We rent out stage acts and hosts to trade fairs and shopping centres. We need a bipedal humanoid robot that dances and then greets guests. A shop that builds machined robot joints will make it.

1. Volume: 50 a year.
2. Size: 1.2 to 1.55 m tall, and at most 450 mm wide with the arms hanging, for narrow backstage aisles.
3. Mass: at most 40 kg, so that two people can lift it.
4. Movement: it walks and dances on a flat, hard stage. It leans and turns at the waist, raises its arms, turns its hands and looks about. An arm goes from hanging to overhead in half a second, one beat of the music.
5. Balance: it holds a pose on one leg for five seconds, with the knee bent 50 degrees and a prop on each hand.
6. Payload: 2 kg on each hand, at any reach, for as long as the act asks. Props are strapped on; the fingers need not move.
7. Energy: two hours of hosting on a charge. One person changes the battery without tools. No voltage above 60 V DC.
8. Stopping: a button on the robot and a radio stop each cut motor power without relying on software.
9. Gantry: it hangs from our spreader bar to start, to stop and to change its battery. The bar takes two M6 eye bolts, 120 mm apart.
10. Looks and senses: pale, smooth covers, and no cable outside the limbs. It sees and hears guests, speaks, and shows a light in its face.
11. Place of use: indoors, dry, 10 to 35 °C.
12. Cost: at most €45,000 a robot in parts and labour, and at most €50,000 in all for tooling.
13. Shop limits: the mills have three axes, and there are four fitters.

# The design

**What one leg has to hold**

1. *Loads.* I allow 35 kg for the robot and 4 kg for the props.
   - On one leg, with the hips 107 mm from the middle, hip roll holds 39 × 9.81 × 0.107 = 41 N m.
   - With the knee bent 50° and the hip over the ankle, links of 332 and 303 mm put the knee 134 mm off the load line: 39 × 9.81 × 0.134 = 51 N m. A landing at twice the weight makes that 103 N m.

2. *Axes.* There are 31: six in each leg, seven in each arm, three in the waist and two in the neck. A waist that only turns would save two drives, but the chest could not lean.

3. *Proportions.* The hips stand at 332 + 303 + 15 + 41 = 691 mm and the crown at 1,373 mm. The two hip pitch drives sit back to back, which keeps the pelvis narrow.

**Drives with a hole through them**

4. *Gear.* Cables must stay inside, so most leads run through the middle of a drive. A single planetary stage of 9:1 leaves room for that, but at 95% it turns the large motor's 1.87 N m into only 16 N m. A single-stage cycloidal set of 27:1 gives 1.87 × 27 × 0.85 = 43 N m.

| Drive | Outside, mm | Joints | Rated / peak, N m |
|---|---|---|---|
| Large, 6 | 86 | hip pitch, hip roll, knee | 43 / 121 |
| Medium, 3 | 76 | hip yaw, waist yaw | 29 / 80 |
| Small, 16 | 56 | ankles, waist tilt, shoulder to forearm | 10 / 28.6 |
| Mini, 6 | 42 | wrists, neck | 3 / 8 |

5. *Make or buy.* The cost aim and the shop's trade decide this. Motors, gear sets and bearings are bought. Caps, housings, covers, hubs and flanges are turned in three sizes. Only the mini is bought complete.

6. *Torque path.* The mount screws go into the steel ring gear, so no joint torque passes through glue. Two dowels carry the output torque without counting on friction. In the large drive that is 121 N m / 38 mm = 3.2 kN on 12.6 mm², or 253 MPa. Hardened pins take over twice that, and the aluminium link bears 249 MPa, half its yield.

7. *Speed.* Half a turn of the arm in 0.5 s peaks at 2 × 180 / 0.5 = 720°/s. The small drive reaches 3,800 × 6 / 28 = 814°/s, and a medium one 3,500 × 6 / 27 = 778°/s.

**Light feet and a leaning waist**

8. *Ankle.* With one drive on each ankle axis, pitch would need a medium one to match the torque below. With a small one for roll, that puts 1.1 kg of motor, gear and bearing at the foot. Instead, two small drives sit in the calf and work the heel through 28 mm cranks and rods.
   - Together they pitch the foot with 57 N m at peak. The full weight at the toe's tip needs 39 × 9.81 × 0.144 = 55 N m. The 4% to spare rests on an estimated mass, so the controller must keep the weight behind the tip; how far is to be worked out.
   - Against each other they roll it with 28.6 × 2 × 17.5 / 28 = 36 N m at peak. The weight on the sole's edge, 41 mm out, needs 16 N m.
   - A steel cross on needle bearings carries the load.

9. *Waist.* The same cranks, on levers of 36.5 and 42 mm, give peaks of 75 N m in pitch and 86 N m in roll. A wider cross also bears the yaw torque.

**A skeleton for three-axis mills**

10. *Pelvis.* One block of 109 × 104 × 158 mm weighs 5 kg before cutting, and its inner drive seats are out of a three-axis mill's reach. So it is a deck, two 6 mm cheeks, two 8 mm bulkheads and a tie, joined by dowels and screws.

11. *Limbs.* Frames are 7075-T6, mostly channels, angles and half tubes. A half tube lets the drive in from its open side and can be cut from the end of the block. The shin hangs from an 11 mm plate on the knee's output.

12. *Torso.* The battery slides in from the right, because the back holds the power board and fans. That side needs a window of 86 × 121 mm, so the left side is cross-braced.

**Covers without moulds**

13. The covers and hands come to 57 different shapes. At even €5,000 a mould that is €285,000, far over the tooling limit. They are printed in PA12 and painted. The covers have walls of about 2 mm and seams of 0.4 mm; the hands are solid.

**Power that can be cut**

14. *Pack.* 46.8 V × 9 Ah = 421 Wh. Fully charged it stands at 13 × 4.2 = 54.6 V. A chopper takes braking energy above 58 V.

15. *Stop.* Two motor switches stand in series. Each is held shut through its own contact of the stop button and its own watchdog relay of the radio stop. The computers keep their 12 V.

16. *Leads.* Six fused chains carry 47 V and CAN from board to board: one for each limb, the waist and the neck.

**Making**

- Milled: frames, brackets, cranks and crosses. The cranks and crosses are 42CrMo4.
- Turned: drive parts, tie, rods and acetal cable guards.
- Laser-cut: carriers from 2 mm 5052 sheet, bearing shims, insulators and rubber soles.
- Printed: covers and hands in nylon powder, light guides in tinted resin.
- Circuit boards in FR4: drivers, power board and shin boards.
- Bought: motors, gear sets, bearings, rod ends, mini actuators, battery and dock, computers, lidar, camera, speaker, fans and stop button.

**Assembly and service**

1. Build each drive on the bench and thread its lead.
2. Join deck, cheeks, bulkheads and tie, then add the hip brackets and roll drives.
3. Build each leg aside, with its foot and rods, and bolt it to the roll output from the front.
4. Pin the torso frame to the waist cross, then fit the tilt rods.
5. Add the neck and the electronics, then the torso covers and battery, and the head last, because the neck's sleeve goes on from above.
6. Hang the finished arms, mate their plugs and close the shoulder covers.

For service, most limb covers come off by screws, a shoe only once its foot is off the shin, and each arm's lead parts at a plug under the front shoulder cover.

**Check against the brief**

1. 50 a year: served by processes that need no moulds; whether four fitters suffice is to be worked out.
2. Size: met, 1,373 mm tall. Arms hanging straight would meet the hips, so they hang 5° out: 2 × (147 + 31 + 425 × sin 5°) = 430 mm over the wrists.
3. Mass: 35 kg by estimate, but the medium shoulder drives of point 6 add at least 4 × 0.39 = 1.6 kg, and the larger pack of point 7 adds more. That leaves under a tenth, so the mass must be added up again, then weighed.
4. Movement: the axes are there and the arm's speed suffices; the swing's torque is to be worked out; walking, dancing and the half-second swing are to be tested.
5. One leg: met on torque. Hip roll needs 41 of 43 N m with the props held evenly, and has 121 at peak. Inward roll stops at 8°, which leaves the ankle 107 − 591 × sin 8° = 25 mm from the robot's middle; the sole still reaches under it. The knee's 51 N m is over its rating but under its 121 N m peak; balance and heating are to be tested.
6. Payload: missed as a lasting load at full stretch. The shoulder sees 2 × 9.81 × 0.52 = 10.2 N m before the arm's own weight, against 10 rated. A level hand loads the wrist with 2 × 9.81 × 0.151 = 3.0 N m before its own weight, against 3 rated. At peak, 28.6 and 8 N m, short holds leave 18.4 and 5 N m for that weight; how long they last is to be tested. Both shoulder drives of each arm must be medium ones, as 29 − 10.2 leaves 18.8 N m for the arm's own weight, with the neck bridge moved clear of them, and the wrist pitch needs a stronger actuator. The extra weight eats into hip roll, ankle pitch and run time, so those must be worked out again. Two props held forward take 2 × 10.2 = 20.4 N m of the waist's 10 × 2 × 36.5 / 28 = 26 rated in pitch, which leaves too little for both arms, so the chest must lean back against them; how far is to be worked out.
7. Energy: 421 Wh / 210 W = 2.0 h. The 210 W is an estimate and leaves no reserve for the pack's ageing, so the pack must be larger; its size is to be worked out, and the draw is to be tested. Tool-free change: met by the latches, but the right arm hangs in front of the battery and the same person must hold it aside; to be tested. Voltage: 54.6 V at full charge; the peak under hard braking, where the chopper acts from 58 V, is to be tested.
8. Stopping: the button's contacts break both relay coils. The radio receiver's maker must show that its relays drop without software, or another be chosen; both stops are to be tested.
9. Gantry: the threads are met, two M6, 18 mm long and 120 mm apart. The slings' middles pass only 5 mm beside the helmet, so the head must face forward, and their clearance is to be tested.
10. Looks and senses: missed at the waist, where the leads cross an open gap between the torso covers and the collar, 38 mm high and 51 mm in front; otherwise met. A stretch sleeve must close it. The tilt rods' screws reach 48 mm ahead of the waist's middle, so the collar runs round them at 53 mm to keep the sleeve clear, and is low there so that the rods can be fitted. How the sleeve is held at both ends is to be worked out; its effect on lean and cooling is to be tested.
11. Place of use: cooling at 35 °C to be tested.
12. Cost: not shown; parts, labour and tooling must be costed before release. Printed covers, three shared drive sizes and turned drive parts serve it.
13. Three-axis mills: met, with several settings for each frame.

Weak spots that stay open:
- There are no brakes, so after a stop the robot goes limp and can fall. The gantry guards only start, stop and battery change. Whenever it walks, dances or greets guests, a closed barrier must keep everyone at least 1,137 mm of shoulder height + 608 mm of arm = 1.75 m, plus the prop, from where it treads. The buyer must agree to this.
- The thigh meets the hip drum at about 9° of inward roll, so the controller stops the axis at 8°.
- The waist does not reach full pitch and full roll together, and the ankle loses part of its roll towards 40° of pitch.
- The thin output bearings have little static reserve at peak torque. It must be worked out before release, and any bearing that falls short made larger.
- The thigh frame's front flange may pass its fatigue limit in the hardest side steps and needs inspection. A break there would drop the robot, so the flange must be thicker; how much is to be worked out.
- The ankles suit walking and dancing, not running on the forefoot.

**What comes next**

The model that follows doesn't have these changes yet.

1. Redraw the thigh frame: holds up release.
2. Plan the barrier with the buyer: holds up release.
3. Redraw shoulders, neck bridge and wrists, choose the larger pack, then repeat the sums: holds up release.
4. Work out the waist sleeve and its hold on collar and torso covers: holds up release.
5. Work out the output bearings' reserve, cost parts, labour and tooling, and get the radio receiver maker's proof: holds up release.
6. Try the sleeve on the first robot: doesn't.

design.py (build123d, millimetres) builds the pieces and their assembly, and ends with product, the parts list, where each made piece names the folder of its shop programs. Its other words: bodies: what moves as one, the first standing still; joins: how the copies of a body hold; joints: a tree, each at 0 in the pose drawn; loops: pins that close a linkage; couples: gears, screws, belts and cables; cables: drawn only; order: each copy with the way it comes from, and how far; show: about six seconds of the product at work; yearly: how many are made in a year; spec: the ratings, loads, sizes and flows of such a product; drives: what moves each axis; tools: tool points with their payload; balances: it walks, flies, swims or balances. Part 1 of 4:

FILE: design.py
"""A 1.37 m dancing biped with 31 driven axes.

Each link is drawn about its own joint as on the left side of the upright robot: x to its left, y backward, z up.
"""
import math
from functools import cache, partial
from typing import NamedTuple

from build123d import *


# ---------------------------------------------------------------- skeleton
HIP_X = 107  # middle of the pelvis to the hip roll axis
THIGH_Y = -8  # the thigh turns ahead of the hip pitch axis
KNEE_Y, THIGH = 12, 332
SHIN = 303
CROSS, WAIST_PINS = 15, 15  # between the two pins of an ankle's cross, and of the waist's
ANKLE_Z = 41  # ankle roll pin above the floor
WAIST_Z = 136  # waist roll pin above the hips
SHOULDER_X, SHOULDER_Z = 147, 295  # from the waist pitch pin
NECK_Z = 373
ELBOW_Y, UPPER_ARM = -10, 207
FOREARM = 162  # elbow to the wrist pitch axis
CARPUS = 54  # between the two wrist axes
WRIST_TWIST = 90  # wrist and carpus are drawn as on the right side, a quarter turn from the palms-in pose
SIDES = {"left": 1, "right": -1}
X, Y, Z = Vector(1, 0, 0), Vector(0, 1, 0), Vector(0, 0, 1)


class MainAxis(NamedTuple):
    """A main axis: the link it stands on, the link it moves, its place on the first, its direction, and its range from upright."""
    on: str
    moves: str
    at: tuple
    way: Vector
    low: int
    high: int


AXES = {
    "waist yaw": MainAxis("pelvis", "waist", (0, 0, WAIST_Z), Z, -90, 90),
    "waist roll": MainAxis("waist", "waist cross", (0, 0, 0), Y, -20, 20),
    "waist pitch": MainAxis("waist cross", "torso", (0, 0, WAIST_PINS), X, -25, 25),
    "neck yaw": MainAxis("torso", "neck", (0, 0, NECK_Z), Z, -60, 60),
    "neck pitch": MainAxis("neck", "head", (0, 0, 0), X, -25, 25),
}
for side, s in SIDES.items():
    for name, on, moves, at, way, low, high in (
        ("hip pitch", "pelvis", "hip", (s * HIP_X, 0, 0), -X, -120, 120),
        ("hip roll", "hip", "upper thigh", (0, 0, 0), -Y * s, -8, 120),  # further inward the thigh meets the hip drum
        ("hip yaw", "upper thigh", "thigh", (0, THIGH_Y, 0), Z * s, -90, 90),
        ("knee", "thigh", "shin", (0, KNEE_Y - THIGH_Y, -THIGH), X, 0, 150),
        ("ankle pitch", "shin", "ankle", (0, 0, -SHIN), -X, -50, 40),
        ("ankle roll", "ankle", "foot", (0, 0, -CROSS), -Y * s, -25, 25),
        ("shoulder pitch", "torso", "shoulder", (s * SHOULDER_X, 0, SHOULDER_Z), -X, -90, 190),
        ("shoulder roll", "shoulder", "upper arm", (0, 0, 0), -Y * s, -10, 150),
        ("arm yaw", "upper arm", "arm", (0, 0, 0), Z * s, -120, 120),
        ("elbow", "arm", "forearm", (0, ELBOW_Y, -UPPER_ARM), -X, 0, 130),
        ("forearm roll", "forearm", "wrist", (0, -ELBOW_Y, -FOREARM), Z * s, -110, 110),
        ("wrist pitch", "wrist", "carpus", (0, 0, 0), Y * s, -70, 70),
        ("wrist yaw", "carpus", "hand", (0, 0, -CARPUS), -X, -60, 60),
    ):
        AXES[f"{side} {name}"] = MainAxis(on if on in ("pelvis", "torso") else f"{side} {on}", f"{side} {moves}", at, way, low, high)

PELVIS_TURN, PELVIS_LEAN, PELVIS_TILT = 11, 3, -2
POSE = {
    "waist yaw": 22, "waist roll": -2, "waist pitch": 11, "neck yaw": -30, "neck pitch": -13,
    "left hip pitch": 36, "left hip roll": 16, "left hip yaw": 24, "left knee": 44,
    "right hip pitch": 22, "right hip roll": 19, "right hip yaw": 11,
    "left shoulder pitch": 146, "left shoulder roll": 6, "left arm yaw": -74, "left elbow": 49, "left forearm roll": 82, "left wrist pitch": 31, "left wrist yaw": 18,
    "right shoulder pitch": 33, "right shoulder roll": 17, "right arm yaw": -70, "right elbow": 61, "right forearm roll": 1, "right wrist pitch": -14, "right wrist yaw": -28,
}


def spot(frame, point):
    return (frame * Pos(point)).position


def heading(frame, way):
    return spot(frame, way) - frame.position


def root(miss, low, high):
    """Where miss() changes its sign between low and high."""
    first = miss(low) > 0
    for _ in range(40):
        middle = (low + high) / 2
        low, high = (middle, high) if (miss(middle) > 0) == first else (low, middle)
    return low


def link_frames(pose, height=0):
    frames = {"pelvis": Pos(0, 0, height) * Rot(0, 0, PELVIS_TURN) * Rot(PELVIS_LEAN, PELVIS_TILT, 0)}
    for name, axis in AXES.items():
        if name.endswith("ankle pitch"):
            up, side = heading(frames[axis.on].inverse(), Z), name.split()[0]
            pose[name], pose[f"{side} ankle roll"] = math.degrees(math.atan2(up.Y, up.Z)), -SIDES[side] * math.degrees(math.asin(up.X))
        frames[axis.moves] = frames[axis.on] * Pos(axis.at) * Location((0, 0, 0), axis.way, pose[name] + WRIST_TWIST * name.endswith("forearm roll"))
    return frames


def sole_step(knee):
    frames = link_frames(POSE | {"right knee": knee})
    return frames["right foot"].position.Z - frames["left foot"].position.Z


POSE["right knee"] = root(sole_step, 25, 80)
FRAMES = link_frames(POSE, ANKLE_Z - link_frames(POSE)["left foot"].position.Z)

# ---------------------------------------------------------------- features
FOOT = (Align.CENTER, Align.CENTER, Align.MIN)
HEAD = (Align.CENTER, Align.CENTER, Align.MAX)
PITCH = {2: 0.4, 2.5: 0.45, 3: 0.5, 4: 0.7, 5: 0.8, 6: 1}  # ISO coarse threads
CLEARANCE = {2: 2.4, 2.5: 2.9, 3: 3.4, 4: 4.5, 5: 5.5, 6: 6.6}  # ISO 273 medium
LEAD_IN = 0.4
SLIP = 0.04  # a pilot is this much under its bore
PRESS = 0.02  # a seat is this much under what is pressed in
BOND = 0.05  # room for adhesive
FAR = 400


def seat(point, way, across=None):
    """A place whose z points along way and whose x points along across."""
    return Location(Plane(point, x_dir=across or (Y if abs(Vector(way).X) > 0.9 else X), z_dir=way))


def mirrored(place, s):
    """The place on the robot's right that answers to one on its left."""
    flip = lambda v: Vector(s * v.X, v.Y, v.Z)
    return seat(flip(place.position), flip(heading(place, Z)), flip(heading(place, X)))


def circle(place, d, count, z=0):
    """Places on a bolt circle, half a step off its x axis."""
    return [place * Rot(0, 0, (k + 0.5) * 360 / count) * Pos(d / 2, 0, z) for k in range(count)]


def turned_about(point, degrees):
    c, s = math.cos(math.radians(degrees)), math.sin(math.radians(degrees))
    return (point[0] * c - point[1] * s, point[0] * s + point[1] * c, *point[2:])


def rounded(*corners):
    """Circles (u, v, r) that round the corners (u, v, r) of an anticlockwise outline; hollow corners get a negative r."""
    circles = []
    for before, (u, v, *r), after in zip(corners[-1:] + corners[:-1], corners, corners[1:] + corners[:1]):
        a, b = (Vector(p[0] - u, p[1] - v).normalized() for p in (before, after))
        radius = r[0] if r else 0
        centre = Vector(u, v) + (a + b) * (radius / abs(a.cross(b).Z))
        circles.append((centre.X, centre.Y, math.copysign(radius, b.cross(a).Z)))
    return circles


def oblong(u0, u1, v0, v1, r=0):
    return rounded((u0, v0, r), (u1, v0, r), (u1, v1, r), (u0, v1, r))


def outline(axis, level, circles):
    """The face inside a belt that runs anticlockwise round circles (u, v, r). Across x, u and v are y and z; across y, x and z; across z, x and y."""
    lift = lambda p: {"x": Vector(level, p.X, p.Y), "y": Vector(p.X, level, p.Y), "z": Vector(p.X, p.Y, level)}[axis]
    if len(circles) == 1:
        return Face(Wire.make_circle(circles[0][2], Plane(lift(Vector(*circles[0][:2])), z_dir={"x": X, "y": Y, "z": Z}[axis])))
    runs = []
    for (u, v, r), (p, q, t) in zip(circles, [*circles[1:], circles[0]]):
        out = math.atan2(q - v, p - u) - math.acos((r - t) / math.hypot(p - u, q - v))
        normal = Vector(math.cos(out), math.sin(out))
        runs.append((Vector(u, v) + normal * r, Vector(p, q) + normal * t, out))
    edges = []
    for (u, v, r), (_, arrive, came), (leave, end, goes) in zip(circles, runs[-1:] + runs[:-1], runs):
        if (arrive - leave).length > 1e-5:
            half = came + ((goes - came) % math.tau if r > 0 else -((came - goes) % math.tau)) / 2
            edges.append(Edge.make_three_point_arc(lift(arrive), lift(Vector(u + r * math.cos(half), v + r * math.sin(half))), lift(leave)))
        if (end - leave).length > 1e-5:
            edges.append(Edge.make_line(lift(leave), lift(end)))
    return Face(Wire(edges))


def pad(axis, low, high, circles, mode=Mode.ADD):
    """Extrudes an outline along an axis from low to high."""
    return extrude(outline(axis, low, circles), high - low, dir={"x": X, "y": Y, "z": Z}[axis], mode=mode)


pocket = partial(pad, mode=Mode.SUBTRACT)
trim = partial(pad, mode=Mode.INTERSECT)


def chamfered(profile):
    """The corners (r, z) of a profile; a third number chamfers that corner."""
    points = []
    for before, (r, z, *size), after in zip(profile[-1:] + profile[:-1], profile, profile[1:] + profile[:1]):
        for other in (before, after) if size else ():
            step = size[0] / math.hypot(other[0] - r, other[1] - z)
            points.append((r + (other[0] - r) * step, z + (other[1] - z) * step))
        points += [] if size else [(r, z)]
    return points


def turned(profile, places=(Location(),), mode=Mode.ADD):
    """Revolves a profile about the z axis of each place."""
    section = Face(Wire.make_polygon([(r, 0, z) for r, z in chamfered(list(profile))]))
    solid = revolve(section, Axis.Z, mode=Mode.PRIVATE)
    add([place * solid for place in places], mode=mode)


def ring(bore, outside, low, high, edge=0):
    corner = (edge,) if edge else ()
    return [(bore / 2, low, *corner), (outside / 2, low, *corner), (outside / 2, high, *corner), (bore / 2, high, *corner)]


def holes(places, d, depth):
    """Plain holes down from each place."""
    with Locations(*places):
        Cylinder(d / 2, depth, align=HEAD, mode=Mode.SUBTRACT)


def tapped(places, d, depth):
    """Blind threads down from each place, drilled two pitches further and ending in the drill's point."""
    core, floor = (d - PITCH[d]) / 2, depth + 2 * PITCH[d]
    turned([(0, 0), (0, -floor - core * math.tan(math.radians(20))), (core, -floor), (core, -depth), (d / 2, -depth), (d / 2, 0)], places, Mode.SUBTRACT)


def bored(place, d, depth):
    """A seat through a plate, with a lead-in at its mouth."""
    turned([(0, 0), (0, -depth), (d / 2, -depth), (d / 2, -LEAD_IN), (d / 2 + LEAD_IN, 0)], [place], Mode.SUBTRACT)


def reamed(places, d, depth):
    """Blind seats for dowels, drilled a millimetre further."""
    core = round(d - 0.2, 1) / 2
    turned([(0, 0), (0, -depth - 1 - core * math.tan(math.radians(20))), (core, -depth - 1), (core, -depth), (d / 2, -depth), (d / 2, 0)], places, Mode.SUBTRACT)


def make_ring(*sizes):
    with BuildPart() as part:
        turned(ring(*sizes))
    return part.part


def other_hand(make):
    """The same piece for the other side."""
    with BuildPart() as part:
        add(mirror(make(), Plane.YZ, mode=Mode.PRIVATE))
    return part.part


# ---------------------------------------------------------------- the lists that the product is made from
PIECES, MAKERS, PLACES, MOTORS = {}, {}, {}, {}
BODIES = {"pelvis": []}
JOINS, JOINTS, LOOPS, COUPLES, DRIVES, CABLES = [], [], [], [], [], []
ALLOY, STEEL, NYLON = "aluminium 7075-T6", "alloy steel 42CrMo4", "PA12"  # the steel is bought quenched and tempered
SILVER, BLUE, DARK, BLACK = "#d3d6dd paint", "#1c3560 paint", "#2b303c paint", "#141518 paint"
NAVY, GREY, CYAN, ANODISED = "#111b33 paint", "#8d92a0 paint", "#63e6f0 plastic", "aluminium"


def made(name, make, material, finish, **more):
    MAKERS[name] = make
    PIECES[name] = {"folder": name.lower().replace(" ", "_"), "material": material, "finish": finish, **more}


def made_pair(name, make, material, finish):
    drawn, other = ("Right", "Left") if name.startswith("carpus") else ("Left", "Right")
    made(f"{drawn} {name}", make, material, finish)
    made(f"{other} {name}", partial(other_hand, make), material, finish)


def bought(name, make, sold_as, material=None, finish=None, grams=None, **more):
    MAKERS[name] = make
    PIECES[name] = {"bought": sold_as, **{k: v for k, v in dict(material=material, finish=finish, grams=grams).items() if v}, **more}


def put(name, body, place=Location()):
    """Sets one copy of a piece on a body, in that body's coordinates, and gives the copy's name."""
    PLACES.setdefault(name, []).append(FRAMES[body] * place)
    copy = f"{name}-{len(PLACES[name])}"
    BODIES.setdefault(body, []).append(copy)
    return copy


def step(copies, frame=None, way=Z, travel=80, first=None):
    """A step of assembly: the copies come along way, in the frame's coordinates; first is the last short move into their place."""
    copies = [copies] if isinstance(copies, str) else list(copies)
    if frame is None:
        return {"put": copies}
    if first:
        return {"put": copies, "path": [list(heading(frame, first)), list(heading(frame, way) * travel)]}
    return {"put": copies, "from": list(heading(frame, way)), "travel": travel}


def group(name, steps, *coming, **more):
    """What is built aside, and the step that brings it."""
    return [{"group": name, "steps": steps}, step(f"@{name}", *coming, **more)]


def thread(d, place, depth, male=False, pitch=None):
    return {"male": male, "d": d, "pitch": pitch or PITCH[d], "from": list(place.position), "to": list(spot(place, -Z * depth))}


def cable(d, corners):
    """A cable through corners (body, point on it), each rounded to a little over three diameters, or to a radius that follows the point, where its runs are long enough."""
    points = [spot(FRAMES[body], point) for body, point, *_ in corners]
    radii = [own[0] if own else 3.1 * d for _, _, *own in corners[1:]]
    runs = [b - a for a, b in zip(points, points[1:])]
    wanted = [0, *(r * math.tan(math.radians(a.get_angle(b)) / 2) for r, a, b in zip(radii, runs, runs[1:])), 0]
    share = [min(1, run.length / max(a + b, 1e-6)) for run, a, b in zip(runs, wanted, wanted[1:])]
    through = [(corners[0][0], points[0], runs[0])]
    for k in range(1, len(runs)):
        cut_back = wanted[k] * min(share[k - 1], share[k])
        through += [(corners[k][0], points[k] + run.normalized() * (way * cut_back), run) for way, run in ((-1, runs[k - 1]), (1, runs[k]))]
    through.append((corners[-1][0], points[-1], runs[-1]))
    through = [stop for stop, after in zip(through, through[1:]) if (stop[1] - after[1]).length > 0.5] + through[-1:]
    CABLES.append({"d": d, "finish": "black rubber", "through": [[body, list(point), list(run.normalized())] for body, point, run in through]})


# ---------------------------------------------------------------- screws and pins
# Every machine screw is set with medium threadlocker. Cap screws are class 12.9, the others 10.9; in drives and frames M3 takes 1.5 N m, M4 3.5 and M5 7, on degreased faces.
SCREW_HEADS = {  # across, high, hexagon key
    "ISO4762": {2: (3.8, 2, 1.5), 2.5: (4.5, 2.5, 2), 3: (5.5, 3, 2.5), 4: (7, 4, 3), 5: (8.5, 5, 4)},
    "ISO7380": {2.5: (4.7, 1.4, 1.5), 3: (5.7, 1.65, 2), 4: (7.6, 2.2, 2.5), 5: (9.5, 2.75, 3), 6: (10.5, 3.3, 4)},
    "ISO10642": {2: (4.48, 1.24, 1.3), 3: (6.72, 1.86, 2), 4: (8.96, 2.48, 2.5), 5: (11.2, 3.1, 3)},
    "TAPPING": {2.2: (4.2, 1.83, 1.5), 2.9: (5.5, 2.41, 2)},
}
CAP, BUTTON, SUNK, TAPPING = SCREW_HEADS


def make_screw(kind, d, length):
    across, high, key = SCREW_HEADS[kind][d]
    r = across / 2
    head = {CAP: [(d / 2, 0), (r, 0), (r, high, d / 12), (0, high)], SUNK: [(d / 2, -high), (r, 0), (0, 0)]}.get(kind, [(d / 2, 0), (r, 0), (r, high / 3), (0.6 * r, high), (0, high)])
    with BuildPart() as part:
        turned([(0, -length), (d / 2, -length, d / 8), *head])
        with BuildSketch(Plane.XY.offset(head[-1][1])):
            RegularPolygon(key / 2, 6, major_radius=False)
        extrude(amount=-high / 2, mode=Mode.SUBTRACT)
    return part.part


def make_pin(d, length):
    with BuildPart() as part:
        turned([(0, 0), (d / 2, 0, d / 10), (d / 2, length, d / 10), (0, length)])
    return part.part


def countersunk(places, d, depth):
    """Clearance holes down from each place, sunk for flush heads."""
    r = SCREW_HEADS[SUNK][d][0] / 2
    holes(places, CLEARANCE[d], depth)
    turned([(0, 0), (0, -r), (r, 0)], places, Mode.SUBTRACT)


def screws(kind, d, length, body, places):
    """Sets screws with their heads on the places, which all point one way, and gives their step."""
    size = f"{'' if kind == TAPPING else 'M'}{d:g}x{length:g}"
    name = f"{ {CAP: 'Cap', BUTTON: 'Button', SUNK: 'Countersunk', TAPPING: 'Tapping'}[kind]} screw {size}"
    bought(name, partial(make_screw, kind, d, length), f"{kind} {size}", finish="blackened steel" if kind == CAP else "zinc steel")
    return step([put(name, body, place) for place in places], FRAMES[body] * places[0], Z, length + 12)


def pin(d, length, body, place):
    bought(f"Dowel {d}x{length}", partial(make_pin, d, length), f"ISO2338 {d}x{length}")
    return put(f"Dowel {d}x{length}", body, place)


# ---------------------------------------------------------------- drives
# A drive's origin is the shoulder by which it is bolted to its link; its output looks along z.
DOWEL_LONG, DOWEL_DEEP = 12, 4
SPIGOT = 2  # height of an output's pilot
BALL_WIDTH, SEAL_WIDTH, BOARD, INSULATOR = 5, 3, 1.6, 0.5
AIR_GAP, POLE_PAIRS = 0.6, 14
GEAR_EFFICIENCY = 0.85
NIP = 0.04  # the bearing cap squeezes the crossed roller's outer ring by so much, and by 0.03 when 60 K warmer
SHIM = 0.2  # under a ring of full width; rings come up to 0.12 narrower, so ring and pocket are measured, and the shim is picked in steps of 0.02 to give the nip
GUARD_PRESS, GUARD_LIP, GUARD_RIM, GUARD_MOUTH = 0.1, 0.2, 0.5, 1.8  # the cable guard: tight in the board (routed to +-0.05), inside the tube's bore, its rim, the radius of its mouth
HUB_PRESS = 0.04  # half of it is left with the rotor at 130 C
LEAD, LEAD_HOLE = 2.5, 3.5  # a bundle of sleeved motor leads, and its hole in end cover and board


class BoltFace(NamedTuple):
    """A bolt circle round a pilot."""
    pilot: float
    across: float
    thread: float
    count: int


class Drive(NamedTuple):
    name: str
    outside: float
    plate: float  # thickness of the link's ring under the screw heads
    face: float  # shoulder to the output face
    mount: BoltFace
    output: BoltFace
    bore: float  # cable way
    roller: tuple = ()  # crossed roller bearing: bore, outside, width
    flanges: tuple = ()  # thickness of the bearing cap's and of the ring gear's
    gear: tuple = ()  # length of the ring gear, diameter of its tail, ratio
    motor: tuple = ()  # outside, stack, end winding, stator bore, rotor bore, bare rim
    ball: tuple = ()  # rear rotor bearing: number, bore, outside
    front: tuple = ()  # front rotor bearing: number, bore, outside, width
    board: tuple = ()  # name, diameter, screw circle, height of the plugs' leads
    rating: tuple = ()  # motor: N m all day, N m peak, rpm
    grams: tuple = ()  # stator, rotor, ring gear, carrier with discs, shaft, crossed roller bearing

    stack_top = property(lambda d: -d.gear[0] - 1 - d.motor[2])
    stack_end = property(lambda d: d.stack_top - d.motor[1])
    back = property(lambda d: d.stack_end - d.motor[2] - 2.5)  # the board's face toward the motor
    case_end = property(lambda d: d.back + INSULATOR)
    case_top = property(lambda d: -sum(d.flanges))
    rear_ball = property(lambda d: d.back + 6)
    lip_seal = property(lambda d: 0.5 - d.gear[0] - SEAL_WIDTH)
    front_ball = property(lambda d: d.lip_seal - d.front[3])
    web_top = property(lambda d: d.front_ball - 0.5)  # the shaft's shoulder
    web = property(lambda d: max(d.web_top - 8, d.rear_ball + BALL_WIDTH + 0.5))
    carrier_top = property(lambda d: d.roller[2] - 2.3)  # short of the output flange, which so clamps the narrowest inner ring too
    race = property(lambda d: (d.roller[0] + d.roller[1]) / 2)
    tube = property(lambda d: d.bore + 1)
    board_bore = property(lambda d: d.bore + 4)
    dowel = property(lambda d: d.mount.thread)
    roller_press = property(lambda d: 0.04 if d.roller[1] > 50 else 0.03)  # lasts to 50 K of warming
    cover_seat = property(lambda d: d.motor[0] + 2)
    seal = property(lambda d: {17: 23, 12: 16}[d.front[1]])
    bush = property(lambda d: min(d.output.pilot - 3, 20))
    lead_circle = property(lambda d: min(d.board[1] - 2.2, d.motor[0] - 8))
    recess = property(lambda d: d.board[2] - 4)  # in the end cover, for both magnets and their sensors
    pole_ring = property(lambda d: d.recess - 4)  # outside of the rotor's encoder ring
    sensors = property(lambda d: (d.pole_ring / 2 + 0.2, d.bore / 2 + 4.4))  # radius of the rotor's and of the output's
    rated = property(lambda d: round(d.rating[0] * d.gear[2] * GEAR_EFFICIENCY, 1))
    peak = property(lambda d: round(d.rating[1] * d.gear[2] * GEAR_EFFICIENCY, 1))
    speed = property(lambda d: round(d.rating[2] * 6 / d.gear[2]))


LEG_BOARD, ARM_BOARD = ("Leg driver board", 64, 40, 3.2), ("Arm driver board", 52, 33, 2.4)
RIM_SOCKET, BORE_SOCKET = 35, 145  # degrees round a board: one socket faces its rim, the other its bore
HALF_STEP = 45  # the small housing is tapped for two settings on its ring gear, so many degrees apart
LARGE = Drive("Large", 86, 6, 10.5, BoltFace(70, 78, 4, 6), BoltFace(24, 38, 5, 6), 10, (50, 66, 8), (3, 5.5), (12, 31, 27), (80, 20, 4, 59, 47, 3), (6802, 15, 24), (6803, 17, 26, 5),
              LEG_BOARD, (1.87, 5.27, 2700), (360, 135, 200, 190, 27, 85))
MEDIUM = Drive("Medium", 76, 6, 10.5, BoltFace(60, 68, 4, 6), BoltFace(20, 30, 4, 6), 10, (40, 56, 8), (3, 5.5), (12, 31, 27), (70, 18, 4.5, 51, 40, 2.5), (6802, 15, 24), (6803, 17, 26, 5),
               LEG_BOARD, (1.25, 3.5, 3500), (255, 110, 168, 125, 26, 65))
SMALL = Drive("Small", 56, 4, 7.5, BoltFace(44, 50, 3, 4), BoltFace(13, 21, 4, 4), 5, (30, 41, 5), (2.5, 4.5), (15, 22, 28), (50, 14, 4, 35, 26, 1.6), (6800, 10, 19), (6701, 12, 18, 4),
              ARM_BOARD, (0.42, 1.2, 3800), (112, 49, 84, 72, 17, 22))
MINI = Drive("Mini", 42, 3.5, 6.5, BoltFace(30, 36, 2.5, 4), BoltFace(10, 18, 3, 4), 5)
MINI_LENGTH, MINI_RATED, MINI_PEAK, MINI_SPEED = 38.5, 3, 8, 800
MINI_SOCKET = (8, 17)  # from the axis
COVER_PLAY = 0.06  # of the end cover's pilot
BUSH_LONG = 6  # the cable's bush is shut in between the carrier and a lip of the output flange
CASE_SCREW, CASE_THREAD, OUTPUT_THREAD = 12, 5.8, 9  # length; depths of the tapped holes
# Both angle sensors stand on the board's face toward the motor, the output's in the plane of its magnet, the rotor's under the edge of its ring, and 5 mm or more from each other.
# The output's ring gives its sensor 45 to 130 mT, against 1 mT from the rotor's. The rotor's ring has the motor's poles and gives its sensor 65 to 100 mT;
# the 7 to 18 mT that reach it from the output's ring go with the joint's angle and are taken off by a table.
# Both are MA732. The rotor's filter is set to 0.26 ms: at 100 rad/s2 of the joint the commutation lags 0.15 degrees. The output's is set to 2 ms.
OUTPUT_MAGNET, POLE_RING, RECESS_FLOOR = (0.3, 3.3), (1.5, 3.5), 4.7  # above the board


def board_screws(d, z=0):
    return circle(seat((0, 0, d.back), -Z), d.board[2], 2, z)


def lead_holes(d):
    return [seat((way * d.lead_circle / 2, 0, d.back), -Z) for way in (1, -1)]


def cover_screws(d, across):
    """They hold and clock the end cover."""
    return [seat(way * (across / 2) + Z * (d.back + 3.7), way) for way in (Y, -Y)]


def case_screws(d, z=0):
    """They hold cap, ring gear and housing together, midway between the mount screws."""
    count = d.mount.count // 2
    return [Rot(0, 0, k * 360 / count) * Pos(d.outside / 2 - 2.8, 0, z) for k in range(count)]


def output_dowels(d, place):
    return [place * Pos(way * d.output.across / 2, 0, 0) for way in (1, -1)]


def cap_profile(d):
    """The nose is turned small by what the ring swells it."""
    nose, seat_r, lip, under = (d.mount.pilot - SLIP - PRESS) / 2, (d.roller[1] - d.roller_press) / 2, d.race / 2 + 1.2, d.roller[2] - NIP
    return [(lip, under), (lip, d.face - 1), (nose, d.face - 1, LEAD_IN), (nose, 0), (d.outside / 2, 0), (d.outside / 2, -d.flanges[0], 0.2), (seat_r, -d.flanges[0], LEAD_IN), (seat_r, under)]


def make_bearing_cap(d):
    """The drive's nose. The mount screws draw it on to the ring gear, and so clamp the crossed roller's outer ring between its lip and the shim on the gear's spigot."""
    with BuildPart() as part:
        turned(cap_profile(d))
        holes(circle(Location(), d.mount.across, d.mount.count), CLEARANCE[d.mount.thread], d.flanges[0])
        countersunk(case_screws(d), 2, d.flanges[0])
    return part.part


def housing_profile(d):
    seat_r, stator_r, cover_r, rim = d.roller[1] / 2, (d.motor[0] + BOND) / 2, d.cover_seat / 2, d.motor[0] / 2 - d.motor[5] + 0.5
    return [(seat_r, d.case_top, LEAD_IN), (d.outside / 2, d.case_top, 0.2), (d.outside / 2, d.case_end, LEAD_IN), (cover_r, d.case_end, LEAD_IN), (cover_r, d.stack_end + 0.3),
            (stator_r, d.stack_end + 0.3, LEAD_IN), (stator_r, d.stack_top), (rim, d.stack_top), (rim, -d.gear[0]), (seat_r, -d.gear[0])]


def make_housing(d):
    """Holds the motor, and takes only its torque."""
    with BuildPart() as part:
        turned(housing_profile(d))
        for setting in (0, HALF_STEP) if d is SMALL else (0,):
            tapped([Rot(0, 0, setting - RIM_SOCKET) * p for p in case_screws(d, d.case_top)], 2, CASE_THREAD)
        countersunk(cover_screws(d, d.outside), 2, (d.outside - d.cover_seat) / 2 + 0.1)
    return part.part


def cover_profile(d):
    """The end cover as turned; it stops on the stator, and the trough for the windings is milled."""
    bore, pilot, floor = (d.ball[2] - PRESS) / 2, (d.cover_seat - COVER_PLAY) / 2, d.back + RECESS_FLOOR
    return [(bore - 0.8, floor), (d.recess / 2, floor), (d.recess / 2, d.case_end), (pilot, d.case_end, LEAD_IN), (pilot, d.stack_end, LEAD_IN), (bore + 1.5, d.stack_end),
            (bore + 1.5, d.rear_ball + BALL_WIDTH), (bore, d.rear_ball + BALL_WIDTH, LEAD_IN), (bore, d.rear_ball), (bore - 0.8, d.rear_ball)]


def make_end_cover(d):
    rim = d.motor[0] - 2 * d.motor[5] + 0.8
    with BuildPart() as part:
        turned(cover_profile(d))
        turned(ring(d.ball[2] - PRESS + 3, rim, d.rear_ball, d.stack_end), mode=Mode.SUBTRACT)  # clears the rotor
        turned(ring(d.board[2] + 4, rim, d.back + 2, d.stack_end), mode=Mode.SUBTRACT)  # clears the windings
        holes(board_screws(d), 2, 6)
        holes(lead_holes(d), LEAD_HOLE, 2)
        holes(cover_screws(d, d.cover_seat), 2, (d.cover_seat - rim) / 2 + 0.1)
    return part.part


def hub_profile(d):
    shaft, drum, high, wall = (d.ball[1] - HUB_PRESS) / 2, (d.motor[4] - BOND) / 2, d.stack_top + 1, 1.5
    return [(shaft, d.web, LEAD_IN), (drum - wall, d.web), (drum - wall, d.stack_end), (drum, d.stack_end, LEAD_IN), (drum, d.stack_top), (drum + 1, d.stack_top), (drum + 1, high),
            (drum - wall, high), (drum - wall, d.web_top), (shaft, d.web_top, LEAD_IN)]


def make_rotor_hub(d):
    """Pressed on to the shaft's ground seat, up to its shoulder, with retaining compound."""
    with BuildPart() as part:
        turned(hub_profile(d))
    return part.part


def flange_profile(d):
    mouth, pilot, inner, top = (d.bush - PRESS) / 2, (d.output.pilot - SLIP) / 2, (d.roller[0] + PRESS) / 2, d.roller[2]
    return [(mouth, top - 2, LEAD_IN), (inner, top - 2, LEAD_IN), (inner, top), (d.race / 2 - 0.8, top), (d.race / 2 - 0.8, top + 0.3), (d.race / 2 + 0.9, top + 0.3), (d.race / 2 + 0.9, d.face, LEAD_IN),
            (pilot, d.face), (pilot, d.face + SPIGOT, LEAD_IN), (mouth - 0.4, d.face + SPIGOT, 0.2), (mouth - 0.4, top - 2 + BUSH_LONG), (mouth, top - 2 + BUSH_LONG)]


def make_output_flange(d):
    thick = d.face - d.roller[2] + 2
    with BuildPart() as part:
        turned(flange_profile(d))
        holes(circle(Pos(0, 0, d.face), d.output.across, d.output.count), CLEARANCE[d.output.thread], thick)
        holes(output_dowels(d, Pos(0, 0, d.face)), d.dowel - PRESS, thick)
    return part.part


def make_stator(d):
    outside, _, winding, bore, _, rim = d.motor
    with BuildPart() as part:
        turned(ring(bore, outside, d.stack_end, d.stack_top, 0.2))
        turned(ring(bore + 2.6, outside - 2 * rim, d.stack_end - winding, d.stack_top + winding, 1))
    return part.part


def gear_threads(d):
    return circle(Pos(0, 0, -d.flanges[0]), d.mount.across, d.mount.count)


def make_gear_case(d):
    """The reducer's pin ring. The mount screws go into its flange, so that the joint's torque passes straight to the link; its tail holds the lip seal and the front rotor bearing."""
    long, tail, ball, rim, room, top = d.gear[0], d.gear[1] / 2, (d.front[2] - PRESS) / 2, (d.roller[1] - SLIP) / 2, d.race / 2 + 0.8, -d.flanges[0]
    with BuildPart() as part:
        turned([(room, -SHIM), (rim, -SHIM, LEAD_IN), (rim, top), (d.outside / 2, top, 0.2), (d.outside / 2, d.case_top, 0.2), (rim, d.case_top), (rim, -long, LEAD_IN), (tail, -long), (tail, d.front_ball),
                (ball, d.front_ball), (ball, d.lip_seal), (d.seal / 2, d.lip_seal), (d.seal / 2, 0.5 - long), (d.seal / 2 - 1, 0.5 - long), (d.seal / 2 - 1, 1.5 - long), (room, 1.5 - long)])
        holes(gear_threads(d), d.mount.thread, d.flanges[1])
        holes(case_screws(d, top), CLEARANCE[2], d.flanges[1])
    return part.part


def carrier_bolts(d):
    return circle(Pos(0, 0, d.carrier_top), d.output.across, d.output.count)


def make_gear_carrier(d):
    """The output carrier with its two cycloid discs, and the tube that takes the cable and the output's angle to the back. The tube's bore is polished, and both its edges are broken."""
    low, hub, end, shaft = 2 - d.gear[0], d.roller[0] / 2, d.back + OUTPUT_MAGNET[0], d.front[1] / 2 + 0.5
    with BuildPart() as part:
        turned([(d.bore / 2, end, 0.3), (d.tube / 2, end), (d.tube / 2, -2), (shaft, -2), (shaft, low), (d.race / 2 + 0.3, low), (d.race / 2 + 0.3, -0.5), (d.race / 2 - 0.8, -0.5),
                (d.race / 2 - 0.8, 0), (hub, 0), (hub, d.carrier_top, LEAD_IN), (d.bore / 2, d.carrier_top, 1.5)])
        holes(carrier_bolts(d), d.output.thread, OUTPUT_THREAD + 1)
        holes(output_dowels(d, Pos(0, 0, d.carrier_top)), d.dowel + PRESS, DOWEL_DEEP)
    return part.part


def make_gear_shaft(d):
    """The hollow eccentric shaft: a shoulder and a press seat for the rotor's hub, and a sliding seat for the rear bearing."""
    bore, front, hub, rear, end = (d.tube + 0.8) / 2, d.front[1] / 2, d.ball[1] / 2, (d.ball[1] - 0.03) / 2, d.back + POLE_RING[1] + 0.2
    with BuildPart() as part:
        turned([(bore, end), (rear, end, 0.3), (rear, d.web - 0.3), (hub, d.web), (hub, d.web_top), (front, d.web_top, 0.2), (front, -2.5, 0.3), (bore, -2.5)])
    return part.part


def make_rotor_encoder(d):
    """A pole ring under the rim of its hub, which stops on the rear bearing's inner ring."""
    (low, high), bore, r = POLE_RING, (d.ball[1] + 0.02) / 2, d.pole_ring / 2
    with BuildPart() as part:
        turned([(bore, high), (r - 2.5, high), (r - 2.5, low), (r, low), (r, high + 0.7), (bore + 1.4, high + 0.7), (bore + 1.4, d.rear_ball - d.back), (bore, d.rear_ball - d.back)])
    return part.part


def make_seal(d):
    shaft, bore = d.front[1] / 2, d.seal / 2
    with BuildPart() as part:
        turned([(shaft + 0.6, 0), (bore, 0), (bore, SEAL_WIDTH), (bore - 0.6, SEAL_WIDTH), (bore - 0.6, 1), (shaft + 1.1, 1), (shaft + 0.7, 2.5), (shaft, 2.5), (shaft, 2)])
    return part.part


def make_driver_board(d, bore=None, thick=BOARD):
    """With a wider bore and thinner, it is the sheet that keeps the board's copper off the end cover."""
    with BuildPart() as part:
        turned(ring(bore or d.board_bore, d.board[1], 0, thick))
        holes(circle(Pos(0, 0, thick), d.board[2], 2), 2.2, thick)
        holes([Pos(way * d.lead_circle / 2, 0, thick) for way in (1, -1)], LEAD_HOLE, thick)
    return part.part


def make_insulator(d):
    return make_driver_board(d, d.recess, INSULATOR)


def make_shim(d):
    return make_ring(d.race + 1.6, d.roller[1] - 0.2, 0, SHIM)


def guard_profile(d):
    bore, plug, rim, top = d.bore / 2 - GUARD_LIP, (d.board_bore + GUARD_PRESS) / 2, d.board_bore / 2 + GUARD_RIM, BOARD + GUARD_RIM
    return [(bore, 0, 0.2), (plug, 0, 0.3), (plug, BOARD), (rim, BOARD), (rim, top), (bore, top)]


def make_cable_guard(d):
    """A bell mouth in the board's bore. It stands still with the lead's plug, and keeps the lead off the board's edge and off the end of the turning tube."""
    with BuildPart() as part:
        turned(guard_profile(d))
        fillet(part.faces().sort_by(Axis.Z)[-1].inner_wires()[0].edges(), GUARD_MOUTH)
    return part.part


def make_mini_case():
    with BuildPart() as part:
        turned([(MINI.bore / 2 + 1, -MINI_LENGTH), (MINI.outside / 2, -MINI_LENGTH, 1), (MINI.outside / 2, 0, LEAD_IN), ((MINI.mount.pilot - SLIP) / 2, 0), ((MINI.mount.pilot - SLIP) / 2, MINI.face - 1, LEAD_IN),
                (13.05, MINI.face - 1), (13.05, -4), (MINI.bore / 2 + 1, -4)])
        pad("z", -MINI_LENGTH - 5, -MINI_LENGTH, oblong(*MINI_SOCKET, -5, 5))
        holes(circle(Location(), MINI.mount.across, MINI.mount.count), MINI.mount.thread, 6)
    return part.part


def make_mini_output():
    pilot = (MINI.output.pilot - SLIP) / 2
    with BuildPart() as part:
        turned([(MINI.bore / 2 + 1, -3.95), (13, -3.95), (13, MINI.face, LEAD_IN), (pilot, MINI.face), (pilot, MINI.face + SPIGOT, LEAD_IN), (MINI.bore / 2 + 1, MINI.face + SPIGOT, LEAD_IN)])
        holes(circle(Pos(0, 0, MINI.face), MINI.output.across, MINI.output.count), MINI.output.thread, 8)
    return part.part


for d in (LARGE, MEDIUM, SMALL):
    motor = f"frameless torque motor {d.motor[0]} x {d.motor[1]}, bore {d.motor[4]}, {2 * POLE_PAIRS} poles, 48 V, {d.rating[0]} N m, with thermistor"
    gear = f"single-stage cycloidal reducer set {d.roller[1]} mm, {d.gear[2] + 1} pins, {d.gear[2]}:1, hollow, flanged, greased"
    roller = "crossed roller bearing {} x {} x {}, full complement, sealed".format(*d.roller)
    made(f"{d.name} bearing cap", partial(make_bearing_cap, d), ALLOY, ANODISED)
    made(f"{d.name} housing", partial(make_housing, d), ALLOY, "dark grey paint")
    made(f"{d.name} end cover", partial(make_end_cover, d), ALLOY, ANODISED)
    made(f"{d.name} rotor hub", partial(make_rotor_hub, d), ALLOY, ANODISED)
    made(f"{d.name} output flange", partial(make_output_flange, d), ALLOY, ANODISED)
    made(d.board[0], partial(make_driver_board, d), "FR4", "black plastic")
    made(f"{d.board[0]} insulator", partial(make_insulator, d), "PET", "white plastic")
    made(f"{d.board[0]} guard", partial(make_cable_guard, d), "acetal (POM)", "white plastic")
    made(f"{d.name} bearing shim", partial(make_shim, d), "stainless spring steel 301", "steel")
    bought(f"Output dowel {d.dowel}", partial(make_pin, d.dowel, DOWEL_LONG), f"hardened dowel pin {d.dowel} m6 x {DOWEL_LONG}, steel, ISO 8734", "hardened steel", "ground steel", round(DOWEL_LONG * d.dowel ** 2 * 0.0061, 1))
    bought(f"{d.name} stator", partial(make_stator, d), motor, "laminated steel and potted copper", "copper", d.grams[0])
    bought(f"{d.name} rotor", partial(make_ring, d.motor[4], d.motor[3] - 2 * AIR_GAP, d.stack_end, d.stack_top, 0.2), motor, "steel ring with neodymium magnets", "nickel", d.grams[1])
    bought(f"{d.name} ring gear", partial(make_gear_case, d), gear, "nitrided steel", "blackened steel", d.grams[2], threads=[thread(d.mount.thread, p, d.flanges[1]) for p in gear_threads(d)])
    bought(f"{d.name} output carrier", partial(make_gear_carrier, d), gear, "case-hardened steel", "steel", d.grams[3], threads=[thread(d.output.thread, p, OUTPUT_THREAD + 1) for p in carrier_bolts(d)])
    bought(f"{d.name} eccentric shaft", partial(make_gear_shaft, d), gear, "case-hardened steel", "ground steel", d.grams[4])
    bought(f"{d.name} roller outer ring", partial(make_ring, d.race + 0.06, d.roller[1], 0, d.roller[2], 0.3), roller, "bearing steel", "ground steel", 0.55 * d.grams[5])
    bought(f"{d.name} roller inner ring", partial(make_ring, d.roller[0], d.race, 0, d.roller[2], 0.3), roller, "bearing steel", "ground steel", 0.45 * d.grams[5])
    for number, shaft, ball, wide in ((*d.ball, BALL_WIDTH), d.front):
        sold = (f"BEARING {number}",) if wide == BALL_WIDTH else (f"ball bearing {number}-2Z, {shaft} x {ball} x {wide}", "bearing steel", "ground steel", 1.6)
        bought(f"Bearing {number} outer ring", partial(make_ring, shaft + 3, ball, 0, wide, 0.3), *sold)
        bought(f"Bearing {number} inner ring", partial(make_ring, shaft, shaft + 2.9, 0, wide, 0.3), *sold)
    bought(f"Lip seal {d.front[1]}", partial(make_seal, d), f"rotary shaft seal {d.front[1]} x {d.seal} x {SEAL_WIDTH}, NBR", "rubber NBR", "black rubber", 1)
    bought(f"{d.name} cable bush", partial(make_ring, d.bush - 2, d.bush, 0, BUSH_LONG, 0.3), f"plastic sleeve bush {d.bush - 2} x {d.bush} x {BUSH_LONG}", "POM", "grey plastic", 0.4)
    bought(f"Rotor encoder magnet {d.ball[1]}", partial(make_rotor_encoder, d), f"encoder ring magnet {d.pole_ring} x {d.pole_ring - 5} x 2, N38SH, {2 * POLE_PAIRS} poles on its face, on an aluminium hub for a {d.ball[1]} mm shaft",
           "neodymium and aluminium", "nickel", round(d.pole_ring / 6.5, 1))
    bought(f"Output encoder magnet {d.tube}", partial(make_ring, d.tube + BOND, d.tube + 4, *OUTPUT_MAGNET), f"encoder ring magnet {d.tube + 4} x {d.tube} x 3, N45SH, magnetised across", "neodymium", "nickel", round(0.14 * (d.tube + 2), 1))
mini = f"hollow-shaft servo actuator {MINI.outside} x 45, planetary 36:1, 48 V, {MINI_RATED} N m, peak {MINI_PEAK} N m, two encoders, CAN"
bought("Mini actuator case", make_mini_case, mini, "aluminium", "dark grey paint", 190, threads=[thread(MINI.mount.thread, p, 6) for p in circle(Location(), MINI.mount.across, MINI.mount.count)])
bought("Mini actuator output", make_mini_output, mini, "steel", "steel", 30, threads=[thread(MINI.output.thread, p, 8) for p in circle(Pos(0, 0, MINI.face), MINI.output.across, MINI.output.count)])


class Station(NamedTuple):
    """Where a drive sits: its size, its output face on the link that holds it, and the same face on the link that it turns."""
    drive: Drive
    fixed: Location
    moving: Location
    thick: float  # of the turned link, under the screw heads
    clock: float = 0  # where its rim socket points
    setting: float = 0  # of cap and ring gear on the housing; at 0 the rim socket lies midway between two mount screws

    shoulder = property(lambda t: t.fixed * Pos(0, 0, -t.drive.face))
    bolted = property(lambda t: t.shoulder * Rot(0, 0, t.clock + t.setting))


def station(drive, joint, point, way, across, thick, clock=0, setting=0):
    return Station(drive, seat(point, way, across), seat(Vector(point) - Vector(AXES[joint].at if joint else point), way, across), thick, clock, setting)


def clocked(t, s=1):
    """The place of a drive's housing, end cover and board."""
    return mirrored(t.shoulder * Rot(0, 0, t.clock), s) * Rot(0, 0, RIM_SOCKET if t.drive.motor else 0)


def board_place(t, s=1):
    return clocked(t, s) * seat((0, 0, t.drive.back), -Z)


def mount_face(t, thick=None):
    """The bore and bolt circle by which a link holds a drive; in a thicker ring the screws' heads lie in slots."""
    d = t.drive
    bored(t.shoulder * Rot(180, 0, 0), d.mount.pilot, thick or d.plate)
    holes(circle(t.bolted, d.mount.across, d.mount.count, d.plate), CLEARANCE[d.mount.thread], d.plate)
    if thick:
        r, half = SCREW_HEADS[CAP][d.mount.thread][0] / 2 + 0.5, (d.outside - d.mount.pilot) / 4
        cut(*[p * prism("z", d.plate, thick, [(-half - 1, 0, r), (half, 0, r)]) for p in circle(t.bolted, d.mount.across, d.mount.count)])


def output_face(t, sunk=False, thick=None):
    """The pilot bore, bolt circle and dowel holes by which a link sits on an output; in a thicker link the screws' heads lie in counterbores."""
    d = t.drive
    bolts = circle(t.moving, d.output.across, d.output.count, t.thick)
    bored(t.moving * Rot(180, 0, 0), d.output.pilot, thick or t.thick)
    countersunk(bolts, d.output.thread, t.thick) if sunk else holes(bolts, CLEARANCE[d.output.thread], t.thick)
    if thick:
        holes([p * Pos(0, 0, thick - t.thick) for p in bolts], SCREW_HEADS[CAP][d.output.thread][0] + 0.5, thick - t.thick)
    if d.motor:
        holes(output_dowels(d, t.moving * Pos(0, 0, thick or t.thick)), d.dowel + PRESS, thick or t.thick)


def hinge(name, on, moves, frame, way=Z, limits=None, kind="hinge"):
    JOINTS.append({"name": name, "type": kind, "on": on, "moves": moves, "at": list(frame.position), "axis": list(heading(frame, way)), **({"range": limits} if limits else {})})


for name, axis in AXES.items():
    hinge(name, axis.on, axis.moves, FRAMES[axis.moves], axis.way, [round(axis.low - POSE[name], 1), round(axis.high - POSE[name], 1)])

def fit_drive(joint, t, on, moves, s=1):
    """Sets a drive's pieces on their bodies. Gives the steps that build it aside, its stator and rotor, and the step for its dowels."""
    d, case, out = t.drive, clocked(t, s), mirrored(t.moving * Pos(0, 0, -t.drive.face), s)
    fixed = case * Rot(0, 0, t.setting - RIM_SOCKET)
    frame = FRAMES[on] * fixed
    if not d.motor:
        pair = [put("Mini actuator case", on, case), put("Mini actuator output", moves, out)]
        return [step(pair)], pair, []
    rotor = f"{joint} rotor"
    FRAMES[rotor] = frame
    cap, ring_gear, outer = (put(f"{d.name} {n}", on, fixed) for n in ("bearing cap", "ring gear", "roller outer ring"))
    housing, stator, cover = (put(f"{d.name} {n}", on, case) for n in ("housing", "stator", "end cover"))
    carrier, inner, flange = (put(f"{d.name} {n}", moves, out) for n in ("output carrier", "roller inner ring", "output flange"))
    shaft, hub, magnets = (put(f"{d.name} {n}", rotor) for n in ("eccentric shaft", "rotor hub", "rotor"))
    front, rear = ([put(f"Bearing {number} outer ring", on, fixed * Pos(0, 0, z)), put(f"Bearing {number} inner ring", rotor, Pos(0, 0, z))] for number, z in ((d.front[0], d.front_ball), (d.ball[0], d.rear_ball)))
    seal = put(f"Lip seal {d.front[1]}", on, fixed * Pos(0, 0, d.lip_seal))
    fast = put(f"Rotor encoder magnet {d.ball[1]}", rotor, Pos(0, 0, d.back))
    slow = put(f"Output encoder magnet {d.tube}", moves, out * Pos(0, 0, d.back))
    sheet, board = put(f"{d.board[0]} insulator", on, board_place(t, s) * Pos(0, 0, -INSULATOR)), put(d.board[0], on, board_place(t, s))
    for hole in lead_holes(d):  # phases through one hole, the thermistor's pair through the other; their run on to the board's pads isn't drawn
        cable(LEAD, [(on, spot(case * hole, Z * z)) for z in (-2.5, BOARD)])
    bush = put(f"{d.name} cable bush", moves, out * Pos(0, 0, d.roller[2] - 2))
    shim, guard = put(f"{d.name} bearing shim", on, fixed * Pos(0, 0, -SHIM)), put(f"{d.board[0]} guard", on, board_place(t, s))
    pins = [put(f"Output dowel {d.dowel}", moves, p) for p in output_dowels(d, out * Pos(0, 0, d.carrier_top - DOWEL_DEEP))]
    JOINS.extend([[outer, cap, "press"], [inner, carrier, "press"], [flange, inner, "press"], *([dowel, flange, "press"] for dowel in pins), [bush, flange, "press"], [guard, board, "press"], [seal, ring_gear, "press"],
                  [front[0], ring_gear, "press"], [rear[0], cover, "press"], [front[1], shaft, "press"], [hub, shaft, "press"],
                  [rear[1], shaft, "glue"], [stator, housing, "glue"], [magnets, hub, "glue"], [fast, shaft, "glue"], [slow, carrier, "glue"]])
    hinge(rotor, on, rotor, frame)
    main = next(j for j in JOINTS if j["name"] == joint)
    turning = round(Vector(main["axis"]).dot(heading(frame, Z))) * (1 if main["on"] == on else -1)
    COUPLES.append({"follows": rotor, "drive": joint, "ratio": -turning * d.gear[2], "between": [shaft, carrier], "unit": True})
    behind = partial(step, frame=frame, way=-Z, travel=75)
    steps = [step(cap), behind([outer, inner]), behind(shim), behind([ring_gear, carrier, shaft]), *group(f"{joint} flange set", [step(flange), step(bush, frame, -Z, 15)], frame, Z, 20), behind(seal), behind(front),
             *group(f"{joint} rotor set", [step(hub), behind(magnets)], frame, -Z, 60), *group(f"{joint} stator set", [step(housing), behind(stator)], frame, -Z, 60),
             screws(SUNK, 2, CASE_SCREW, on, [fixed * p for p in case_screws(d)]), *group(f"{joint} cover set", [step(cover), step(rear, frame, Z, 20)], frame, -Z, 30),
             *(screws(SUNK, 2, 4 if d is SMALL else 5, on, [case * p]) for p in cover_screws(d, d.outside)),
             behind(fast), behind(slow), behind(sheet), *group(f"{joint} board set", [step(board), step(guard, frame, -Z, 10)], frame, -Z, 30), screws(CAP, 2, 6, on, [case * p for p in board_screws(d, BOARD)])]
    return steps, [stator, magnets], [step(pins, frame, Z, 16)]


def drive_room(t):
    """The round room in which a crescent of the link passes a drive, and in which the drive is lifted over its ring."""
    return t.shoulder * Rot(180, 0, 0), t.drive.outside + 0.8, t.drive.face + SPIGOT - t.drive.back + 5


def crescent(t):
    place, d, long = drive_room(t)
    holes([place * Pos(0, 0, long)], d, long)


def mount_screws(t, on, s=1):
    d = t.drive
    return screws(CAP, d.mount.thread, {4: 14, 3: 10, 2.5: 8}[d.mount.thread], on, circle(mirrored(t.bolted, s), d.mount.across, d.mount.count, d.plate))


def output_screws(t, moves, s=1, kind=CAP):
    d = t.drive
    reach = t.thick + (d.face - d.carrier_top + OUTPUT_THREAD if d.motor else 6.5)
    length = max(n for n in (8, 10, 12, 14, 16, 18, 20, 25) if n <= reach)
    return screws(kind, d.output.thread, length, moves, circle(mirrored(t.moving, s), d.output.across, d.output.count, t.thick))


def mounted(joint, t, s=1, side_way=None, on=None, moves=None):
    """The steps that build a main axis's drive, slide its nose into its link, from behind or from side_way, and bolt it there."""
    on, moves, d = on or AXES[joint].on, moves or AXES[joint].moves, t.drive
    steps, by, dowel = fit_drive(joint, t, on, moves, s)
    if joint in AXES:
        DRIVES.append({"joint": joint, "by": by, "brake": False, **(dict(rated=d.rated, peak=d.peak, speed=d.speed) if d.motor else dict(rated=MINI_RATED, peak=MINI_PEAK, speed=MINI_SPEED))})
    back = -heading(mirrored(t.fixed, s), Z)
    coming = dict(way=Vector(s * side_way.X, side_way.Y, side_way.Z), travel=120, first=back * (d.face + SPIGOT + 0.3)) if side_way else dict(way=back, travel=110)
    MOTORS[joint] = by
    return [*group(f"{joint} drive", steps, FRAMES[on], **coming), mount_screws(t, on, s), *dowel]


# ---------------------------------------------------------------- where the drives sit
HIP_FACE, ROLL_FACE, YAW_FACE, KNEE_FACE, WAIST_FACE = 59, -33.5, -118.5, 27.5, 110.5
SHOULDER_FACE, ARM_ROLL_FACE, ARM_FACE, ELBOW_FACE, FOREARM_FACE, MINI_FACE, NECK_FACE = 96, -27, -104, 22, -91.5, 20, 335
CALF_FACE, UPPER_CALF, LOWER_CALF = 9, -130, -188  # the two ankle drives look backward
BELLY_FACE, BELLY_X, BELLY_Z = -22, 29.5, 56  # the two waist tilt drives
HIP_PITCH = station(LARGE, "left hip pitch", (HIP_FACE, 0, 0), X, Y, 4.5, 60)
HIP_ROLL = station(LARGE, "left hip roll", (0, ROLL_FACE, 0), -Y, Z, 7, 60)
HIP_YAW = station(MEDIUM, "left hip yaw", (0, THIGH_Y, YAW_FACE), -Z, X, 8, 90)
KNEE = station(LARGE, "left knee", (KNEE_FACE, KNEE_Y - THIGH_Y, -THIGH), X, Y, 7, 90)
WAIST_YAW = station(MEDIUM, "waist yaw", (0, 0, WAIST_FACE), Z, Y, 6)
SHOULDER_PITCH = station(SMALL, "left shoulder pitch", (SHOULDER_FACE, 0, SHOULDER_Z), X, Y, 5, -45)
SHOULDER_ROLL = station(SMALL, "left shoulder roll", (0, ARM_ROLL_FACE, 0), -Y, -X, 5, 90)
ARM_YAW = station(SMALL, "left arm yaw", (0, 0, ARM_FACE), -Z, Y, 5, -90)
ELBOW = station(SMALL, "left elbow", (ELBOW_FACE, ELBOW_Y, -UPPER_ARM), X, -Z, 5, 170, HALF_STEP)  # one mount screw stands at the foot of the arm frame's web
FOREARM_ROLL = station(SMALL, "left forearm roll", (0, -ELBOW_Y, FOREARM_FACE), -Z, Y, 5, 90)
WRIST_PITCH = station(MINI, "left wrist pitch", (0, -MINI_FACE, 0), -Y, X, 4, 90)
WRIST_YAW = station(MINI, "left wrist yaw", (MINI_FACE, 0, -CARPUS), X, Y, 4, 180)
NECK_YAW = station(MINI, "neck yaw", (0, 0, NECK_FACE), Z, X, 4, 90)
NECK_PITCH = station(MINI, "neck pitch", (MINI_FACE, 0, 0), X, Y, 4, -90)
CRANK, CRANK_ARM, CRANK_THICK = 28, 4, 6  # radius, thickness of the arm and of the boss for the rod end
ON_CRANK = seat((0, 0, 0), Z)
UPPER_ANKLE = Station(SMALL, seat((0, CALF_FACE, UPPER_CALF), Y, X), ON_CRANK, CRANK_ARM, -55)
LOWER_ANKLE = Station(SMALL, seat((0, CALF_FACE, LOWER_CALF), Y, -X), ON_CRANK, CRANK_ARM, 90)
WAIST_TILT = Station(SMALL, seat((BELLY_X, BELLY_FACE, BELLY_Z), -Y, X), ON_CRANK, CRANK_ARM, 130)


def hip_pitch(s):
    """The two boards face each other, so their sockets point different ways."""
    return HIP_PITCH if s > 0 else HIP_PITCH._replace(clock=180 - HIP_PITCH.clock)


# ---------------------------------------------------------------- pelvis frame
CHEEK = HIP_FACE - LARGE.face  # inner face of a cheek
DECK_TOP, DECK_HIGH, DECK_HALF = WAIST_FACE - MEDIUM.face + MEDIUM.plate, 18, 52
DECK_SCREWS = [seat((CHEEK, y, DECK_TOP - 9), X) for y in (-34, -24, 24, 34)]
DECK_DOWEL, DECK_DOWELS = 6, [seat((CHEEK, y, DECK_TOP - 9), X) for y in (-13.5, 13.5)]  # they take the hip's torque in shear
CHEEK_HALF, BULKHEAD_Y, BULKHEAD, BULKHEAD_FOOT = 48, 42.5, 8, 26  # middle, thickness and lower edge of a bulkhead
BULKHEAD_SCREWS = [seat((CHEEK, BULKHEAD_Y, z), X) for z in (31, 56, 81)]
TIE, TIE_THREAD = seat((CHEEK, 0, -47.5), X), 10
IMU_SCREWS = [seat((x, DECK_HALF, DECK_TOP - 9), Y) for x in (-13, 13)]
PELVIS_SCREWS = [seat((x, -44, DECK_TOP), Z) for x in (-24, 24)]
DRUM_SCREWS = [seat((CHEEK + LARGE.plate, y, 41), X) for y in (-24, 24)]


def make_pelvis_deck():
    low, side, end = DECK_TOP - DECK_HIGH, DECK_HALF - 13, CHEEK - 13
    with BuildPart() as part:
        pad("z", low, DECK_TOP, [(u, v, 0) for u, v in ((CHEEK, -side), (CHEEK, side), (end, DECK_HALF), (-end, DECK_HALF), (-CHEEK, side), (-CHEEK, -side), (-end, -DECK_HALF), (end, -DECK_HALF))])
        pocket("z", low, DECK_TOP - MEDIUM.plate, [(0, 0, MEDIUM.outside / 2 + 1)])
        mount_face(WAIST_YAW)
        tapped([mirrored(p, s) for p in DECK_SCREWS for s in (1, -1)], 5, 11)
        reamed([mirrored(p, s) for p in DECK_DOWELS for s in (1, -1)], DECK_DOWEL - PRESS, 6)
        tapped(IMU_SCREWS, 3, 7)
        tapped([Rot(0, 0, turn) * p for p in PELVIS_SCREWS for turn in (0, 180)], 3, 7)
    return part.part


def cheek_screws():
    """Into the ends of both bulkheads."""
    return [Pos(LARGE.plate, y, 0) * p for p in BULKHEAD_SCREWS for y in (0, -2 * BULKHEAD_Y)]


def make_pelvis_cheek():
    rear = [(0, 0, LARGE.outside / 2 + 0.5), (CHEEK_HALF - 5, BULKHEAD_FOOT + 3, 5), (CHEEK_HALF - 5, DECK_TOP - DECK_HIGH - 3, 5), (35, DECK_TOP - 4, 4)]
    with BuildPart() as part:
        pad("x", CHEEK, CHEEK + LARGE.plate, [(0, TIE.position.Z + 0.5, 4.8), *rear, *[(-y, z, r) for y, z, r in rear[::-1]]])
        pocket("x", CHEEK, CHEEK + LARGE.plate, oblong(-22, 22, 60, 84, 10))
        mount_face(HIP_PITCH)
        countersunk(cheek_screws(), 4, LARGE.plate)
        holes([p * Pos(0, 0, LARGE.plate) for p in DECK_SCREWS], CLEARANCE[5], LARGE.plate)
        holes([p * Pos(0, 0, LARGE.plate) for p in DECK_DOWELS], DECK_DOWEL + PRESS, LARGE.plate)
        holes([TIE * Pos(0, 0, LARGE.plate)], CLEARANCE[4], LARGE.plate)
        holes(DRUM_SCREWS, 3, LARGE.plate)
    return part.part


def make_pelvis_bulkhead():
    """One before and one behind the waist drive close the cheeks to a box, which takes the hips' roll torque. The legs' leads pass under its arch."""
    top, arch = DECK_TOP - DECK_HIGH - 0.5, 62
    with BuildPart() as part:
        pad("y", BULKHEAD_Y - BULKHEAD / 2, BULKHEAD_Y + BULKHEAD / 2,
            rounded((-CHEEK, top), (-CHEEK, BULKHEAD_FOOT), (-34, BULKHEAD_FOOT), (-9, arch, 12), (9, arch, 12), (34, BULKHEAD_FOOT), (CHEEK, BULKHEAD_FOOT), (CHEEK, top)))
        tapped([mirrored(p, s) for p in BULKHEAD_SCREWS for s in (1, -1)], 4, 11)
    return part.part


def make_pelvis_tie():
    with BuildPart() as part:
        turned([(0, -CHEEK), (3.5, -CHEEK, LEAD_IN), (3.5, CHEEK, LEAD_IN), (0, CHEEK)])
        tapped([seat((0, 0, way * CHEEK), Z * way) for way in (1, -1)], 4, TIE_THREAD)
    return part.part


# ---------------------------------------------------------------- leg frames
HIP_BACK, HIP_RIB = 28, 35
HIP_COVER_SCREWS = [seat((HIP_FACE - HIP_X + 5.5, HIP_BACK, z), Y) for z in (3.5 - HIP_RIB, HIP_RIB - 3.5)]


def make_hip_bracket():
    """A ring for the roll drive on a channel that lies on the pitch output."""
    wall, ring_back = HIP_FACE - HIP_X, ROLL_FACE + LARGE.face
    inside = wall + HIP_PITCH.thick
    with BuildPart() as part:
        pad("y", ring_back - LARGE.plate, ring_back, [(0, 0, LARGE.outside / 2), (wall + 2, HIP_RIB - 2, 2), (wall + 2, 2 - HIP_RIB, 2)])
        pad("y", ring_back, HIP_BACK, rounded((wall, -HIP_RIB, 2), (wall + 12, -HIP_RIB), (wall + 12, 5 - HIP_RIB), (inside, 5 - HIP_RIB, 5.5), (inside, HIP_RIB - 5, 5.5), (wall + 12, HIP_RIB - 5), (wall + 12, HIP_RIB), (wall, HIP_RIB, 2)))
        mount_face(HIP_ROLL)
        output_face(HIP_PITCH, sunk=True)
        for turn in (60, -60):  # cable way, for the left and the right hip
            pocket("x", inside - 3.3, inside + 3, [(*turned_about((radius, 0), turn), 3) for radius in (10, 28)])
        tapped(HIP_COVER_SCREWS, 3, 7)
    return part.part


YAW_RING = YAW_FACE + MEDIUM.face
THIGH_JOG, THIGH_EAR, EAR_FLOOR, YAW_RING_THICK = -45, 4.5, 3.5, 10
THIGH_HEAD_SCREWS = [seat((x, ROLL_FACE, THIGH_JOG + THIGH_EAR), Y) for x in (-31, 31)]
THIGH_RING_SCREWS = [seat((x, THIGH_Y + 42, YAW_RING - YAW_RING_THICK / 2), Y) for x in (-11, 11)]
